**Product:** a 24 inch folding ruler for the pocket

**Who needs it and why**
- Joiners and carpenters measure at the bench and on site. They want a rule that lives in a trouser pocket, opens in seconds and also serves as a straight-edge.
- Half open, it is used to copy rough angles.

**Size and mass**
- Open: 24 in (609.6 mm) within 0.5 mm, measured from end to end. The inch is 25.4 mm.
- Folded: at most 180 mm long, 30 mm wide and 10 mm thick.
- Mass: at most 80 g.

**Reading**
- Eighths and tenths of an inch on one face, sixteenths on the other, with no marks missing.
- Wherever the rule folds, the break lies within 0.3 mm of a whole inch.
- Open, the measuring edge is straight within 0.5 mm.

**Handling**
- Every joint stops by itself within half a degree of straight.
- Every joint stays where it is left, at any angle, under the rule's own weight. It moves under no more than 2 N of finger force, 150 mm from the joint.
- Held at its middle, the open rule survives a 10 N push at one end that tries to bend it past straight.

**Environment**
- Pockets, sweat, damp, sawdust and knocks.
- The ends and the measuring edge are datums and take the most wear.
- Side knocks on the folded rule must not strain its joints.

**Making**
- 20,000 a year.
- Our trade is small woodwork and thin brass.
- The volume pays for small press tools and heading dies. We have no dividing machine and cannot mark an assembled rule.

The designer's answer:

**How to fold 24 inches into a pocket**

The 180 mm limit settles the number of legs. Three legs of 8 in are 203 mm long before any joint is added, so I take four of 6 in, which also puts every break at a whole inch.

Four legs can lie in one stack or in two stacks side by side. Within 10 mm, one stack allows legs 2.5 mm thick and up to 30 mm wide. Two by two, I can have legs 12.7 mm wide and 4.5 mm thick. The thin leg has only 0.41 of the flat stiffness (30 × 2.5³ against 12.7 × 4.5³), and it is heavier. So the two middle legs turn in their own plane about a centre joint, and each end leg folds over onto its middle leg at a knuckle.

A solid brass rule 12.7 mm wide would have to be 1.2 mm thick to weigh 80 g, with less than a fifth of the stiffness of 4.5 mm maple. I choose maple, grain along the leg, varnished. Bare wood would soon dent along the measuring edge, so that edge gets a 0.8 mm brass binding. Binding the inner edges too would add about 500 mm of strip, or 14 g, and take the rule from 70 to 84 g. They get strip only at the knuckles. Brass tips, bent from 0.5 mm strip, cap the two datum ends.

**Knuckles that leave the scale flat**

If the end legs swung on pivots square to their faces, neighbouring scales would lie 4.5 mm apart in height. I put each knuckle pivot across the leg, in the plane where the folded faces touch. Opened 180 degrees, the outside faces come level and the leg ends butt as the stop. The price is a barrel that stands 2.3 mm proud of the inside face.

Across the 12.7 mm width lie an outer eye, an inner eye, a 9.5 mm barrel, an inner eye and an outer eye. One outer eye is the end of the end leg's binding; the other is a 15 mm leaf. The barrel takes the squeeze of the riveted pivot, so the leaves aren't bent inwards and friction arises between the eyes. A hollow of 5.2 mm in the leg ends clears the 4.6 mm barrel and eyes by 0.3 mm.

A 10 N push at a tip gives 10 × 152 = 1,520 N·mm. Over the 3.55 mm from the pivot to the middle of the butting wood, that is about 430 N, or 215 N at each outer eye.

**The centre joint**

A third hinge of the knuckle kind would stack the legs four deep, so this pivot stands square to the faces, where the inner edge meets the shoulder. Two 1 mm head plates on one leg enclose the disc of a 2.5 mm mid plate, whose tail is riveted between two hollow plates on the other leg. The sum is 4.5 mm, flush with the wood.

The joint must hold half the rule out level: 0.34 N × 152 mm = 52 N·mm. With two rubbing faces at a mean radius of 4.4 mm and a friction coefficient of 0.15, that takes 52 / (2 × 0.15 × 4.4) = 39 N of squeeze. The 2 N limit allows about 230 N. I mean to reach that window by spinning the rivet over by feel, which has yet to be tried.

The plates' straight shoulders are the open stop. A 10 N push along the plane at a tip gives 3,050 N·mm, or about 315 N at 9.7 mm from the pivot. Two plates with 5.3 mm of contact see 30 MPa.

Flatwise, the danger is the wooden tongue between the plates. At its root, 31 mm from the shoulder, it is 11.9 × 2.5 mm. Alone it would see 10 × 274 / 12.4 = 221 MPa, about twice what maple bears. So the binding keeps its full height for 12.1 mm past the root before it narrows to go between the plates, and the plates butt on the wood's shoulder. I estimate that the leg then breaks at 13 to 15 N, still to be tested.

**Marks cut before assembly**

Since the marks must be cut on loose pieces, each leg has its own datum: the tip for an end leg, the centre shoulder for a middle leg. Errors in length then collect at the knuckles. Folded, the tips must lie 0.3 mm short of the shoulders, so that the centre joint, opened with the end legs still folded, stops on its plates and not on the tips. I split this: end legs are 152.25 mm and middle legs 152.55 mm long. Marks are vee cuts, 0.25 mm deep in wood and 0.15 mm in brass, and run on over tips and centre plates. How to cut them without a dividing machine, perhaps with a gang of cutters as long as a leg, must be settled before release.

**Making the pieces**

Legs are sawn, then routed and drilled in the same set-ups; the rebates run right across, so their corners come out square. Bindings, leaves and covers are pierced and blanked from one 0.8 mm stock of C260 brass, with 0.4 mm corner radii and 1.6 mm holes, twice the stock's thickness. The centre plates are C260 too. The mid plate's 1.8 mm holes are finer than its 2.5 mm strip, so they are drilled, and its pivot hole is reamed. Barrels are turned from C360 rod.

Pins are headed from wire. Eight stainless steel cross pins at the knuckles run from brass to brass and are riveted. Further along, the inner edge is bare wood, which gives a rivet nothing to spread on, so sixteen stainless pins are driven blind instead. Twelve brass face pins hold tips and centre plates. Wherever these pins pass through wood, their bores are 0.1 mm tight. The only bought parts are three ISO 2338 dowels, 1.5 × 4 mm, of A1 stainless steel, which key the folded legs together in 1.6 mm sockets.

**Order of assembly**

The mid plate is riveted between the hollow plates, the head plates are added, and the centre pivot is spun over to the right stiffness. Each loose middle leg gets its leaves, cover, binding, pins and face dowel. The middle legs slide between the plates until these butt; the open joint is clamped straight and the face pins are set, which fixes that line; the third dowel goes into one inner edge once that leg is pinned. Each end leg gets its leaf, binding and tip. Then the barrels go in, and each knuckle is reamed in line to suit the lot of pivots. The end leg's butt, cut 0.1 mm long, is dressed on a loose pin until the tip, with the leg pushed in or pulled out, stops within 0.5 mm of flat. Last, the knuckle pivots are riveted with the centre joint open.

**Check against the brief**

- Open length: met as drawn, 609.6 mm; each rule is checked against a master.
- Folded size: met, 161.2 × 25.4 × 9.0 mm, or 26.5 mm wide if left 0.4 degrees ajar.
- Mass: met, 70 g.
- Breaks at whole inches: met as drawn; the knuckles are 0.15 mm off, the centre exact. That leaves 0.15 mm of the 0.3 mm for errors in cutting and marking at the knuckles, to be gauged on the first legs.
- Scales: missed in part. Outside, every division is there, though pin heads beside the centre joint interrupt the lines along the scale and cut the 5/8 marks short. On the inside, the knuckle hollows also cost the sixteenth on each side of the break. On the wood, marks stop at the brass, 0.8 mm from the edge, or 1.6 mm in the last 15 mm of a middle leg before its knuckle. There are no numerals, a real weakness for quick reading; they must be added, stamped on the loose legs. The four lost sixteenths lie 1.6 mm from a pivot, where the barrel must be: can the buyer do without them?
- Straight edge: to be tested. The centre pivot's 0.03 mm of play can bow it by 0.03 / 12.3 × 152 = 0.37 mm; the rest depends on the clamping. Flatwise, the same play in a knuckle would let its tip stand 0.03 / 4.5 × 152 = 1 mm out of plane. So the knuckle pivots have only 0.01 mm, or 0.34 mm at the tip, which costs finer reaming; the dressing of the butts must keep to what is left of the 0.5 mm.
- Stops within half a degree: to be tested. At the knuckles I expect 0.05 to 0.09 mm of scatter in the butts as machined, which over 4.5 mm is 0.6 to 1.1 degrees, too much. Hence the 0.1 mm for dressing: a tip within 0.5 mm of flat, 152 mm out, is within 0.19 degrees.
- Holding and moving force: to be tested; it is set by hand at riveting. The squeeze that the knuckles need has still to be calculated.
- 10 N push: missed, as it leaves a set; breaking is to be tested. The margin goes if the plates don't butt tightly on the wood. Nor does it cover the 1 mm head plates, which the disc pries apart flatwise: their stress needs a sum, and they may have to be thicker. I also expect the binding and the small knuckle eyes to take a slight set from about 5 N. Both must be made stronger; how, within the 10 g left, has to be worked out.
- Side knocks when folded: to be tested; the dowels have 0.1 mm of play.
- Damp: to be tested. Bare carbon steel would rust, so the cross pins, the blind pins, the knuckle pivots and the dowels are stainless, which is dearer and harder to rivet.
- Wear: to be tested; the ends are brass, and so is the measuring edge, but for 12 mm where wood shows between the head plates.
- Sawdust: to be tested; it can hold the butts open or pack the dowels' sockets, which have 0.5 mm of depth to spare.
- 20,000 a year: not shown. That is 40,000 butts to dress and 60,000 pivots to set by hand, and the time per rule must be worked out.

To the buyer: the model that follows doesn't yet have the stronger eyes and binding, nor the numerals. It can't be released without them, nor without your answer on the four lost sixteenths.

design.py (build123d, millimetres) builds the pieces and their assembly, and ends with product, the parts list, where each made piece names the folder of its shop programs. Its other words: bodies: what moves as one, the first standing still; joins: how the copies of a body hold; joints: a tree, each at 0 in the pose drawn; holds_by: the pair that keeps a setting, or hand, or load; stops: copies that meet at the end of a range; order: each copy with the way it comes from, and how far; show: about six seconds of the product at work; yearly: how many are made in a year; spec: the ratings, loads, sizes and flows of such a product.

FILE: design.py
"""Four-fold, half-bound 24 inch rule, folded.

A leg runs from its tip or shoulder (x = 0) toward -x to its knuckle, from its inner edge (y = 0)
to its bound edge, and from its outside face (z = 0) to its inside face (z = THICK).
The strips on its edges have their origin at the knuckle.
"""
from build123d import *


INCH = 25.4
LEG = 6 * INCH
WIDTH = INCH / 2
THICK = 4.5
SETBACK = 0.3  # the folded tips lie short of the shoulders, so that the centre joint opens past them
MIDDLE_L, END_L = LEG + SETBACK / 2, LEG - SETBACK / 2
FIT = 0.1  # past leaves, tips and bindings; the centre plates butt on the wood
AJAR = 0.4
CORNER = 0.4  # radius on blanked outlines
LEFT, RIGHT = 1, -1  # the halves at +y and -y
UPPER, LOWER = 1, -1

# Binding and knuckles. The end legs' butts are cut 0.1 mm long and drawn as dressed.
STRIP = 0.8
WOOD = WIDTH - STRIP
LEAF = 15
BARREL, BARREL_L = 4.6, WIDTH - 4 * STRIP
HOLLOW = BARREL + 0.6  # round the barrel, in the legs' ends
KNUCKLE_HOLE = 2

# Centre joint
DISC = WIDTH
PLATE, PLATE_L = 1, 31
MID = THICK - 2 * PLATE
TAIL = 12
LAP = 18.5  # from the shoulder to the seam where the binding, having bridged the root of the wooden tongue, goes between the plates
PLATE_GAP, WOOD_GAP = 0.3, 0.4  # round the discs and at the tongues' ends
LEAD_IN = 0.4  # on the tongues; it also clears the tips' bends
CENTRE_HOLE = 2.5

# Tips
TIP_L = 7.2
TIP_T, TIP_R = 0.5, 0.4  # strip and inside radius

# Pins, all flush in countersinks. Each fills its holes in the brass and is tight in the wood.
# Cross pins are riveted from brass to brass, binding pins are driven into blind holes; both are placed from the knuckle.
PIN, FACE_PIN = 1.6, 1.8
PIN_BORE, FACE_BORE = PIN - 0.1, FACE_PIN - 0.1  # in the wood
BINDING_PIN_L, BORE_DEPTH = 9.5, 9
POINT = 0.8  # length of the taper that leads a pin in
PIVOT_PLAY, KNUCKLE_PLAY = 0.03, 0.01  # in the reamed eyes; the countersinks centre a pivot in the others
SINK, FACE_SINK, CENTRE_SINK = 0.4, 0.3, 0.5  # depth of the 90 degree countersinks in edge strips, faces and discs
LEAF_PINS = [5.5, 12]
END_PINS = [LEAF_PINS[1] + 32 * n for n in range(1, 5)]
MIDDLE_PINS = [LEAF_PINS[1] + 26 * n for n in range(1, 5)]
PIN_ROWS = (3.3, 8.6)
TONGUE_PINS = [(x, y) for x in (-16.5, -26.7) for y in PIN_ROWS]  # between the tenths
TAIL_PINS = [(-8.9, PIN_ROWS[0]), (-4.9, PIN_ROWS[1])]
TIP_PIN = (-4.4, WIDTH / 2)

# Alignment pins: ISO 2338 dowels, tight in a seat and snug in the facing socket
DOWEL, DOWEL_L = 1.5, 4
SEAT, SOCKET = (1.35, 2.6), (1.6, 1.9)  # diameter and depth
FACE_DOWEL, EDGE_DOWEL = 98.5, 22  # from the knuckle

# Scales. A row of ticks is (first, pitch) in inches and (from, to) in mm from the bound edge.
GAUGE = (4.2, 8.5, 10.5)
LONG = 11.3
HALVES = [(1, 1, 0, LONG), (1 / 2, 1, 0, 7)]
EIGHTHS = HALVES + [(1 / 4, 1 / 2, 0, 4.8), (1 / 8, 1 / 4, 0, GAUGE[0])]
TENTHS = [(1 / 10, 1 / 10, *GAUGE[1:]), (1 / 2, 1, GAUGE[2], LONG)]
SIXTEENTHS = EIGHTHS + [(1 / 16, 1 / 8, 0, 2.8)]  # on the inside faces
SCALE = {LOWER: EIGHTHS + TENTHS, UPPER: SIXTEENTHS}  # the outside and the inside face, on wood, tips and plates alike
WOOD_MARK, BRASS_MARK = 0.25, 0.15  # depth of the 60 degree vee cuts

LOW = (Align.MAX, Align.MIN)


def ticks(row, near, far):
    """The x of each tick of a row, from near to far off the tip or shoulder. Only the tenths run on past it, over the disc."""
    first, pitch, count = row[0] * INCH, row[1] * INCH, round(LEG / INCH / row[1])
    near = near if row in TENTHS else max(near, 0)
    return [-first - n * pitch for n in range(-count, count) if near < first + n * pitch < far - WOOD_MARK]


def engraved(blank, face, z, near, far, depth):
    """The blank with the scale of its upper or lower face, which lies at z."""
    with BuildPart() as piece:
        add(blank)
        if face == LOWER:
            with BuildSketch(Plane.YZ.offset(-near)), Locations([(WIDTH - line, z) for line in GAUGE]):
                RegularPolygon(depth, 3, rotation=90)
            extrude(amount=near - far, mode=Mode.SUBTRACT)
        for row in SCALE[face]:
            if xs := ticks(row, near, far):
                with BuildSketch(Plane.XZ.offset(row[2] - WIDTH)), Locations([(x, z) for x in xs]):
                    RegularPolygon(depth, 3, rotation=-90 * face)
                extrude(amount=row[3] - row[2], mode=Mode.SUBTRACT)
    return piece.part


def handed(piece, side):
    return piece if side == LEFT else mirror(piece, Plane.XZ)


# Legs

def slat(length, end, width, rebate_l, rebate, recess, binding_pins, face_pins):
    """What all legs share: a tongue at one end, hollow and leaf recess at the other, pin holes and scales."""
    with BuildPart() as leg:
        with BuildSketch(Plane.XZ) as profile:
            with Locations((-end, 0)):
                Rectangle(length - end, THICK, align=LOW)
            with Locations((0, 0), (0, THICK - rebate)):
                Rectangle(rebate_l, rebate, align=LOW, mode=Mode.SUBTRACT)
            chamfer(profile.vertices().group_by(Axis.X)[-1], LEAD_IN)
            with Locations((-length, THICK)):
                Circle(HOLLOW / 2, mode=Mode.SUBTRACT)
            with Locations([(x - length, THICK / 2) for x in LEAF_PINS]):
                Circle(PIN_BORE / 2, mode=Mode.SUBTRACT)
        extrude(amount=-width)
        with BuildSketch():
            with Locations((-length, 0)):
                Rectangle(LEAF + FIT, recess, align=Align.MIN)
            with Locations(face_pins):
                Circle(FACE_BORE / 2)
        extrude(amount=THICK, mode=Mode.SUBTRACT)
        with Locations([Pos(x - length, WOOD, THICK / 2) * Rot(X=-90) for x in binding_pins]):
            Hole(PIN_BORE / 2, BORE_DEPTH)
    outside = engraved(leg.part, LOWER, 0, rebate_l, length, WOOD_MARK)
    return engraved(outside, UPPER, THICK, rebate_l, length - HOLLOW / 2, WOOD_MARK)


def make_end_leg(side):
    with BuildPart() as leg:
        add(slat(END_L, TIP_T, WOOD, TIP_L + FIT, TIP_T, STRIP, END_PINS, [TIP_PIN]))
        with Locations((FACE_DOWEL - END_L, WIDTH / 2, THICK)):
            Hole(SOCKET[0] / 2, SOCKET[1])
    return handed(leg.part, -side)  # it lies turned over


def make_middle_leg(side):
    edge_hole, end, width = (SEAT, WOOD_GAP, WIDTH) if side == LEFT else (SOCKET, TAIL + WOOD_GAP, WOOD)
    with BuildPart() as leg:
        add(slat(MIDDLE_L, end, width, PLATE_L, PLATE, 2 * STRIP, MIDDLE_PINS, TONGUE_PINS))
        with BuildSketch(), Locations((-MIDDLE_L, WIDTH)):
            Rectangle(MIDDLE_L - TAIL, STRIP, align=(Align.MIN, Align.MAX))  # for the binding
            Rectangle(LEAF + FIT, 2 * STRIP, align=(Align.MIN, Align.MAX))  # for the inner leaf under it
        extrude(amount=THICK, mode=Mode.SUBTRACT)
        with Locations((FACE_DOWEL - MIDDLE_L, WIDTH / 2, THICK)):
            Hole(SEAT[0] / 2, SEAT[1])
        with Locations(Pos(EDGE_DOWEL - MIDDLE_L, 0, THICK / 2) * Rot(X=90)):
            Hole(edge_hole[0] / 2, edge_hole[1])
        if side == LEFT:
            Hole(DISC / 2 + WOOD_GAP)  # room for the mid plate's disc
    return handed(leg.part, side)


# Flat brass fittings, each about its middle plane

def blanked(outline, thickness, holes, sunk=None):
    """The holes (x, y, d, sink) are plain, or countersunk in the face that "sunk" names."""
    with BuildPart() as plate:
        extrude(outline, amount=thickness / 2, both=True)
        for x, y, d, sink in holes:
            with Locations(Pos(x, y) * Rot(X=180 if sunk == LOWER else 0) * Pos(Z=thickness / 2)):
                if sunk:
                    CounterSinkHole(d / 2, d / 2 + sink, counter_sink_angle=90)
                else:
                    Hole(d / 2)
    return plate.part


def edge_strip(length, pins, eye, sunk=None, tongue_l=0, rebate=0):
    """A strip on a leg's edge, from the knuckle on: it has the hinge eye, or a notch that clears it. A binding ends in a tongue."""
    with BuildSketch() as strip:
        Rectangle(length, THICK, align=Align.MIN)
        with Locations((0, THICK)):
            Circle((BARREL if eye else HOLLOW) / 2, mode=Mode.ADD if eye else Mode.SUBTRACT)
        fillet(strip.vertices(), CORNER)
        if tongue_l:
            with Locations((length, 0), (length, THICK - rebate)):
                Rectangle(tongue_l, rebate, align=LOW, mode=Mode.SUBTRACT)
            *_, step, end = strip.vertices().group_by(Axis.X)
            fillet(end + step if rebate > 2 * CORNER else end, CORNER)
    holes = [(x, THICK / 2, PIN, SINK) for x in pins] + ([(0, THICK, KNUCKLE_HOLE, SINK)] if eye else [])
    return blanked(strip.sketch, STRIP, holes, sunk)


def make_end_binding(side):
    return edge_strip(END_L - TIP_T, LEAF_PINS + END_PINS, eye=True, sunk=side, tongue_l=TIP_L + FIT - TIP_T, rebate=TIP_T)


def make_outer_leaf(side):
    return edge_strip(LEAF, LEAF_PINS, eye=True, sunk=-side)


def make_middle_binding(side):  # its tongue is held between the centre plates
    return edge_strip(MIDDLE_L - TAIL - FIT, LEAF_PINS + MIDDLE_PINS, eye=False, sunk=-side, tongue_l=LAP + CORNER - TAIL - FIT, rebate=PLATE)


def make_leaf_cover(side):
    return edge_strip(LEAF, LEAF_PINS, eye=False, sunk=side)


def make_inner_leaf():
    return edge_strip(LEAF, LEAF_PINS, eye=True)


def joint_plate(length, thickness, pins, disc, sunk=None):
    """A plate of the centre joint: it has the disc, or a hollow that clears it."""
    with BuildSketch() as plate:
        Rectangle(length, WIDTH, align=LOW)
        Circle(DISC / 2 + (0 if disc else PLATE_GAP), mode=Mode.ADD if disc else Mode.SUBTRACT)
        if length > LAP:
            with Locations((-LAP, WOOD - FIT)):
                Rectangle(length, WIDTH, align=LOW, mode=Mode.SUBTRACT)  # for the binding
        fillet(plate.vertices(), CORNER)
    holes = [(x, y, FACE_PIN, FACE_SINK) for x, y in pins] + ([(0, 0, CENTRE_HOLE, CENTRE_SINK)] if disc else [])
    return blanked(plate.sketch, thickness, holes, sunk)


def make_head_plate(face):
    plate = joint_plate(PLATE_L, PLATE, TONGUE_PINS, disc=True, sunk=face)
    return engraved(plate, face, face * PLATE / 2, -DISC / 2, PLATE_L, BRASS_MARK)


def make_hollow_plate(face):
    plate = joint_plate(PLATE_L, PLATE, TONGUE_PINS + TAIL_PINS, disc=False, sunk=face)
    return handed(engraved(plate, face, face * PLATE / 2, 0, PLATE_L, BRASS_MARK), RIGHT)


def make_mid_plate():
    return handed(joint_plate(TAIL, MID, TAIL_PINS, disc=True), RIGHT)


def make_tip(side):
    with BuildPart() as tip:
        with BuildSketch(Plane.XZ) as channel:
            Rectangle(TIP_L, THICK, align=LOW)
            fillet(channel.vertices().group_by(Axis.X)[-1], TIP_R + TIP_T)
            with Locations((-TIP_T - TIP_L, THICK / 2)):
                RectangleRounded(2 * TIP_L, THICK - 2 * TIP_T, TIP_R, mode=Mode.SUBTRACT)
        extrude(amount=-WIDTH)
        with Locations(Pos(*TIP_PIN, THICK), Pos(*TIP_PIN) * Rot(X=180)):
            CounterSinkHole(FACE_PIN / 2, FACE_PIN / 2 + FACE_SINK, counter_sink_angle=90)
    outside = engraved(tip.part, LOWER, 0, 0, TIP_L, BRASS_MARK)
    return handed(engraved(outside, UPPER, THICK, 0, TIP_L, BRASS_MARK), -side)


# Round pieces, along z

def make_barrel():
    with BuildPart() as barrel:
        Cylinder(BARREL / 2, BARREL_L)
        Hole(KNUCKLE_HOLE / 2)
    return barrel.part


def point(r, z):
    return [(0, z), (r - POINT / 4, z), (r, z + POINT)]


def rivet_section(length, hole, shank, sink=SINK, tail=0):
    """Half the section of a rivet: as set, countersunk at both ends; or before that, with a tapered tail."""
    r, head, top = shank / 2, hole / 2 + sink, length / 2
    end = point(r, -top - tail) if tail else [(0, -top), (head, -top), (r, head - r - top)]
    return [*end, (r, top - head + r), (head, top), (0, top)]


def binding_pin_section():
    return [*point(PIN / 2, -BINDING_PIN_L), (PIN / 2, -SINK), (PIN / 2 + SINK, 0), (0, 0)]


def revolved(section):
    with BuildPart() as pin:
        with BuildSketch(Plane.XZ):
            Polygon(*section, align=None)
        revolve(axis=Axis.Z)
    return pin.part


def make_binding_pin():
    return revolved(binding_pin_section())


def make_cross_pin():
    return revolved(rivet_section(WIDTH, PIN, PIN))


def make_face_pin():
    return revolved(rivet_section(THICK, FACE_PIN, FACE_PIN, FACE_SINK))


def make_knuckle_pivot():
    return revolved(rivet_section(WIDTH, KNUCKLE_HOLE, KNUCKLE_HOLE - KNUCKLE_PLAY))


def make_centre_pivot():
    return revolved(rivet_section(THICK, CENTRE_HOLE, CENTRE_HOLE - PIVOT_PLAY, CENTRE_SINK))


def make_alignment_pin():
    with BuildPart() as pin:
        Cylinder(DOWEL / 2, DOWEL_L, align=(Align.CENTER, Align.CENTER, Align.MIN))
        chamfer(pin.edges().filter_by(GeomType.CIRCLE), DOWEL / 10)
    return pin.part


# Places. The left middle leg stands still.
SIDES = (LEFT, RIGHT)
HALF = {LEFT: Location(), RIGHT: Rot(Z=AJAR)}
TURNED = Pos(-SETBACK, 0, 2 * THICK) * Rot(X=180)  # an end leg lies inside face down on its middle leg


def at(side, x, y, z):
    return HALF[side] * Pos(x, side * y, z)


def on_middle(side, y):
    return at(side, -MIDDLE_L, y, 0) * Rot(X=90)


def on_end(side, y):
    return at(side, -MIDDLE_L, y, 2 * THICK) * Rot(X=-90)


def across(side, x, z, y=WIDTH / 2):
    """Across the width of a leg, x from the knuckle, with the head in the binding."""
    return at(side, x - MIDDLE_L, y, z) * Rot(X=-90 * side)


if __name__ == "__main__":
    inner_leaf, barrel, dowel, binding_pin = make_inner_leaf(), make_barrel(), make_alignment_pin(), make_binding_pin()
    cross_pin, face_pin, knuckle_pivot = make_cross_pin(), make_face_pin(), make_knuckle_pivot()
    assembly = Compound(children=[
        HALF[LEFT] * make_middle_leg(LEFT),  # Left middle leg-1
        HALF[RIGHT] * make_middle_leg(RIGHT),  # Right middle leg-1
        HALF[LEFT] * TURNED * make_end_leg(LEFT),  # Left end leg-1
        HALF[RIGHT] * TURNED * make_end_leg(RIGHT),  # Right end leg-1
        at(LEFT, 0, 0, PLATE / 2) * make_head_plate(LOWER),  # Lower head plate-1
        at(LEFT, 0, 0, THICK - PLATE / 2) * make_head_plate(UPPER),  # Upper head plate-1
        at(RIGHT, 0, 0, PLATE / 2) * make_hollow_plate(LOWER),  # Lower hollow plate-1
        at(RIGHT, 0, 0, THICK - PLATE / 2) * make_hollow_plate(UPPER),  # Upper hollow plate-1
        at(RIGHT, 0, 0, THICK / 2) * make_mid_plate(),  # Mid plate-1
        at(LEFT, 0, 0, THICK / 2) * make_centre_pivot(),  # Centre pivot-1
        on_middle(LEFT, WIDTH - STRIP / 2) * make_middle_binding(LEFT),  # Left middle binding-1
        on_middle(RIGHT, WIDTH - STRIP / 2) * make_middle_binding(RIGHT),  # Right middle binding-1
        on_middle(LEFT, STRIP / 2) * make_leaf_cover(LEFT),  # Left leaf cover-1
        on_middle(RIGHT, STRIP / 2) * make_leaf_cover(RIGHT),  # Right leaf cover-1
        on_end(LEFT, WIDTH - STRIP / 2) * make_end_binding(LEFT),  # Left end binding-1
        on_end(RIGHT, WIDTH - STRIP / 2) * make_end_binding(RIGHT),  # Right end binding-1
        on_end(LEFT, STRIP / 2) * make_outer_leaf(LEFT),  # Left outer leaf-1
        on_end(RIGHT, STRIP / 2) * make_outer_leaf(RIGHT),  # Right outer leaf-1
        *[on_middle(s, y) * inner_leaf for s in SIDES for y in (1.5 * STRIP, WOOD - STRIP / 2)],  # Inner leaf
        *[across(s, 0, THICK) * barrel for s in SIDES],  # Barrel
        *[across(s, 0, THICK) * knuckle_pivot for s in SIDES],  # Knuckle pivot
        HALF[LEFT] * TURNED * make_tip(LEFT),  # Left tip-1
        HALF[RIGHT] * TURNED * make_tip(RIGHT),  # Right tip-1
        *[across(s, x, z) * cross_pin for z in (THICK / 2, 1.5 * THICK) for s in SIDES for x in LEAF_PINS],  # Cross pin
        *[across(s, x, THICK / 2, WIDTH) * binding_pin for s in SIDES for x in MIDDLE_PINS],  # Binding pin
        *[across(s, x, 1.5 * THICK, WIDTH) * binding_pin for s in SIDES for x in END_PINS],  # Binding pin
        *[at(s, TIP_PIN[0] - SETBACK, TIP_PIN[1], 1.5 * THICK) * face_pin for s in SIDES],  # Face pin
        *[at(LEFT, x, y, THICK / 2) * face_pin for x, y in TONGUE_PINS],  # Face pin
        *[at(RIGHT, x, y, THICK / 2) * face_pin for x, y in TONGUE_PINS + TAIL_PINS],  # Face pin
        *[at(s, FACE_DOWEL - MIDDLE_L, WIDTH / 2, THICK - SEAT[1]) * dowel for s in SIDES],  # Alignment pin
        at(LEFT, EDGE_DOWEL - MIDDLE_L, SEAT[1], THICK / 2) * Rot(X=90) * dowel,  # Alignment pin-3
    ])


def copies(name, *numbers):
    return [f"{name}-{n}" for n in numbers]


def made(names, material, finish, **more):
    return {n: {"folder": n.lower().replace(" ", "_"), "material": material, "finish": finish, **more} for n in names}


def both(*names):
    return [f"{hand} {name}" for name in names for hand in ("Left", "Right")]


def put(names, way, travel=20):
    return {"put": names, "from": way, "travel": travel}


def share(name, count, leg):
    """The copies of a pin that go into the first to fourth leg."""
    return copies(name, *range(count * (leg - 1) + 1, count * leg + 1))


def half(hand, side, n):
    """One knuckle with its two legs: the copies of each leg, their pins, the joint, and the steps of assembly."""
    middle, edge, cover, end, binding, leaf, tip = (
        f"{hand} {name}-1" for name in ("middle leg", "middle binding", "leaf cover", "end leg", "end binding", "outer leaf", "tip"))
    barrel, pivot, tip_pin, dowel = (f"{name}-{n}" for name in ("Barrel", "Knuckle pivot", "Face pin", "Alignment pin"))
    inner = copies("Inner leaf", 2 * n - 1, 2 * n)
    middle_rivets, end_rivets = (share("Cross pin", len(LEAF_PINS), leg) for leg in (n, n + 2))
    middle_pins, end_pins = (share("Binding pin", len(END_PINS), leg) for leg in (n, n + 2))
    out, inward, along, back = (list(at(side, x, y, 0).position) for x, y in ((0, 1), (0, -1), (1, 0), (-PLATE_L, 0)))
    return {
        "middle": [middle, edge, cover, barrel, dowel, *inner, *middle_rivets, *middle_pins],
        "end": [end, binding, leaf, pivot, tip, tip_pin, *end_rivets, *end_pins],
        "staked": [(tip_pin, tip)] + [(p, piece) for p in middle_rivets for piece in (edge, cover)]
        + [(p, piece) for p in end_rivets + [pivot] for piece in (binding, leaf)],
        "driven": [(p, middle) for p in middle_rivets + middle_pins + [dowel]] + [(p, end) for p in end_rivets + end_pins + [tip_pin]],
        "joint": {"name": f"{hand} knuckle", "type": "hinge", "on": f"{hand} middle", "moves": f"{hand} end", "range": [0, 180],
                  "at": list(at(side, -MIDDLE_L, 0, THICK).position), "axis": [-side * v for v in out], "holds_by": [inner[1], binding]},
        "stops": [{"joint": f"{hand} knuckle", "at": 0, "between": [end, middle]},
                  {"joint": f"{hand} knuckle", "at": 180, "between": [binding, edge]}],
        "fit middle": [
            {"group": f"{hand} middle", "steps": [
                {"put": [middle]}, put(inner[:1], inward), put([cover], inward), put(inner[1:], out), put([edge], out),
                put(middle_rivets + middle_pins, out), put([dowel], UP)]},
            {"put": [f"@{hand} middle"], "path": [out, back]}],
        "fit end": [
            {"group": f"{hand} end", "steps": [
                {"put": [end]}, put([leaf], inward), put([binding], out), put(end_rivets + end_pins, out), put([tip], along), put([tip_pin], UP)]},
            put([barrel], UP), put([f"@{hand} end"], UP), put([pivot], out)],
    }


UP, DOWN = [0, 0, 1], [0, 0, -1]
L, R = half("Left", LEFT, 1), half("Right", RIGHT, 2)
HEADS, HOLLOWS = ["Lower head plate-1", "Upper head plate-1"], ["Lower hollow plate-1", "Upper hollow plate-1"]
IN_HEADS, IN_HOLLOWS, IN_TAIL = copies("Face pin", 3, 4, 5, 6), copies("Face pin", 7, 8, 9, 10), copies("Face pin", 11, 12)
STAKED = (L["staked"] + R["staked"] + [(p, plate) for p in IN_HEADS + ["Centre pivot-1"] for plate in HEADS]
          + [(p, plate) for p in IN_HOLLOWS + IN_TAIL for plate in HOLLOWS])
DRIVEN = (L["driven"] + R["driven"] + [(p, "Left middle leg-1") for p in IN_HEADS + ["Alignment pin-3"]]
          + [(p, "Right middle leg-1") for p in IN_HOLLOWS])
HONEY, BRASS, STEEL = "#80521f maple", "#4a3d2c brass", "#46423c steel"
PUSH = 10

product = {
    "name": "Four-fold boxwood rule, 24 inch",
    "yearly": 20000,
    "pieces": {
        **made(both("end leg", "middle leg"), "maple", HONEY),
        **made(both("end binding", "middle binding", "outer leaf", "leaf cover", "tip"), "brass C260", BRASS),  # all strip is rolled half hard; the grade names no temper
        **made(["Lower head plate", "Upper head plate", "Lower hollow plate", "Upper hollow plate",
                "Mid plate", "Inner leaf"], "brass C260", BRASS),
        **made(["Barrel"], "brass C360", BRASS),
        **made(["Face pin", "Centre pivot"], "brass C260", BRASS, set=True),
        **made(["Cross pin", "Knuckle pivot"], "cold-heading stainless steel 302HQ", STEEL, set=True),
        **made(["Binding pin"], "cold-heading stainless steel 302HQ", STEEL),
        "Alignment pin": {"bought": f"ISO2338 {DOWEL}x{DOWEL_L}"},  # ordered in A1 stainless steel; the size names no material
    },
    "bodies": {
        "Left middle": [*L["middle"], *HEADS, *IN_HEADS, "Centre pivot-1", "Alignment pin-3"],
        "Right middle": [*R["middle"], *HOLLOWS, *IN_HOLLOWS, *IN_TAIL, "Mid plate-1"],
        "Left end": L["end"],
        "Right end": R["end"],
    },
    "joins": [[*pair, "stake"] for pair in STAKED]
    + [[*pair, "press"] for pair in DRIVEN],
    "joints": [  # each holds by the squeeze of its riveted pivot; the waxed faces are drawn just touching
        {"name": "Centre", "type": "hinge", "on": "Left middle", "moves": "Right middle", "at": [0, 0, THICK / 2], "axis": UP,
         "range": [-AJAR, 180 - AJAR], "holds_by": ["Mid plate-1", HEADS[0]]},
        L["joint"], R["joint"],
    ],
    "stops": [
        {"joint": "Centre", "at": -AJAR, "between": ["Left middle leg-1", "Right middle leg-1"]},
        {"joint": "Centre", "at": 180 - AJAR, "between": [HEADS[0], HOLLOWS[0]]},
        *L["stops"], *R["stops"],
    ],
    "order": [
        {"put": HOLLOWS[:1]}, put(["Mid plate-1"], UP), put(HOLLOWS[1:], UP), put(IN_TAIL, UP),
        put(HEADS[:1], DOWN), put(HEADS[1:], UP), put(["Centre pivot-1"], UP),
        *L["fit middle"], put(IN_HEADS, UP), put(["Alignment pin-3"], [0, -1, 0]), *R["fit middle"], put(IN_HOLLOWS, UP),
        *L["fit end"], *R["fit end"],
    ],
    "show": [
        {"move": {"Centre": 180 - AJAR}, "seconds": 1.5},
        {"move": {"Left knuckle": 180, "Right knuckle": 180}, "seconds": 1.5},
        {"move": {"Centre": 180 - AJAR}, "seconds": 0.8},
        {"move": {"Left knuckle": 0, "Right knuckle": 0}, "seconds": 1.2},
        {"move": {"Centre": 0}, "seconds": 1.2},
    ],
    "spec": {
        "size": [MIDDLE_L + (DISC + BARREL) / 2, None, 2 * THICK], "grams": 70,
        "loads": [{"joint": joint, "newtons": PUSH} for joint in ("Centre", "Left knuckle", "Right knuckle")],
    },
}
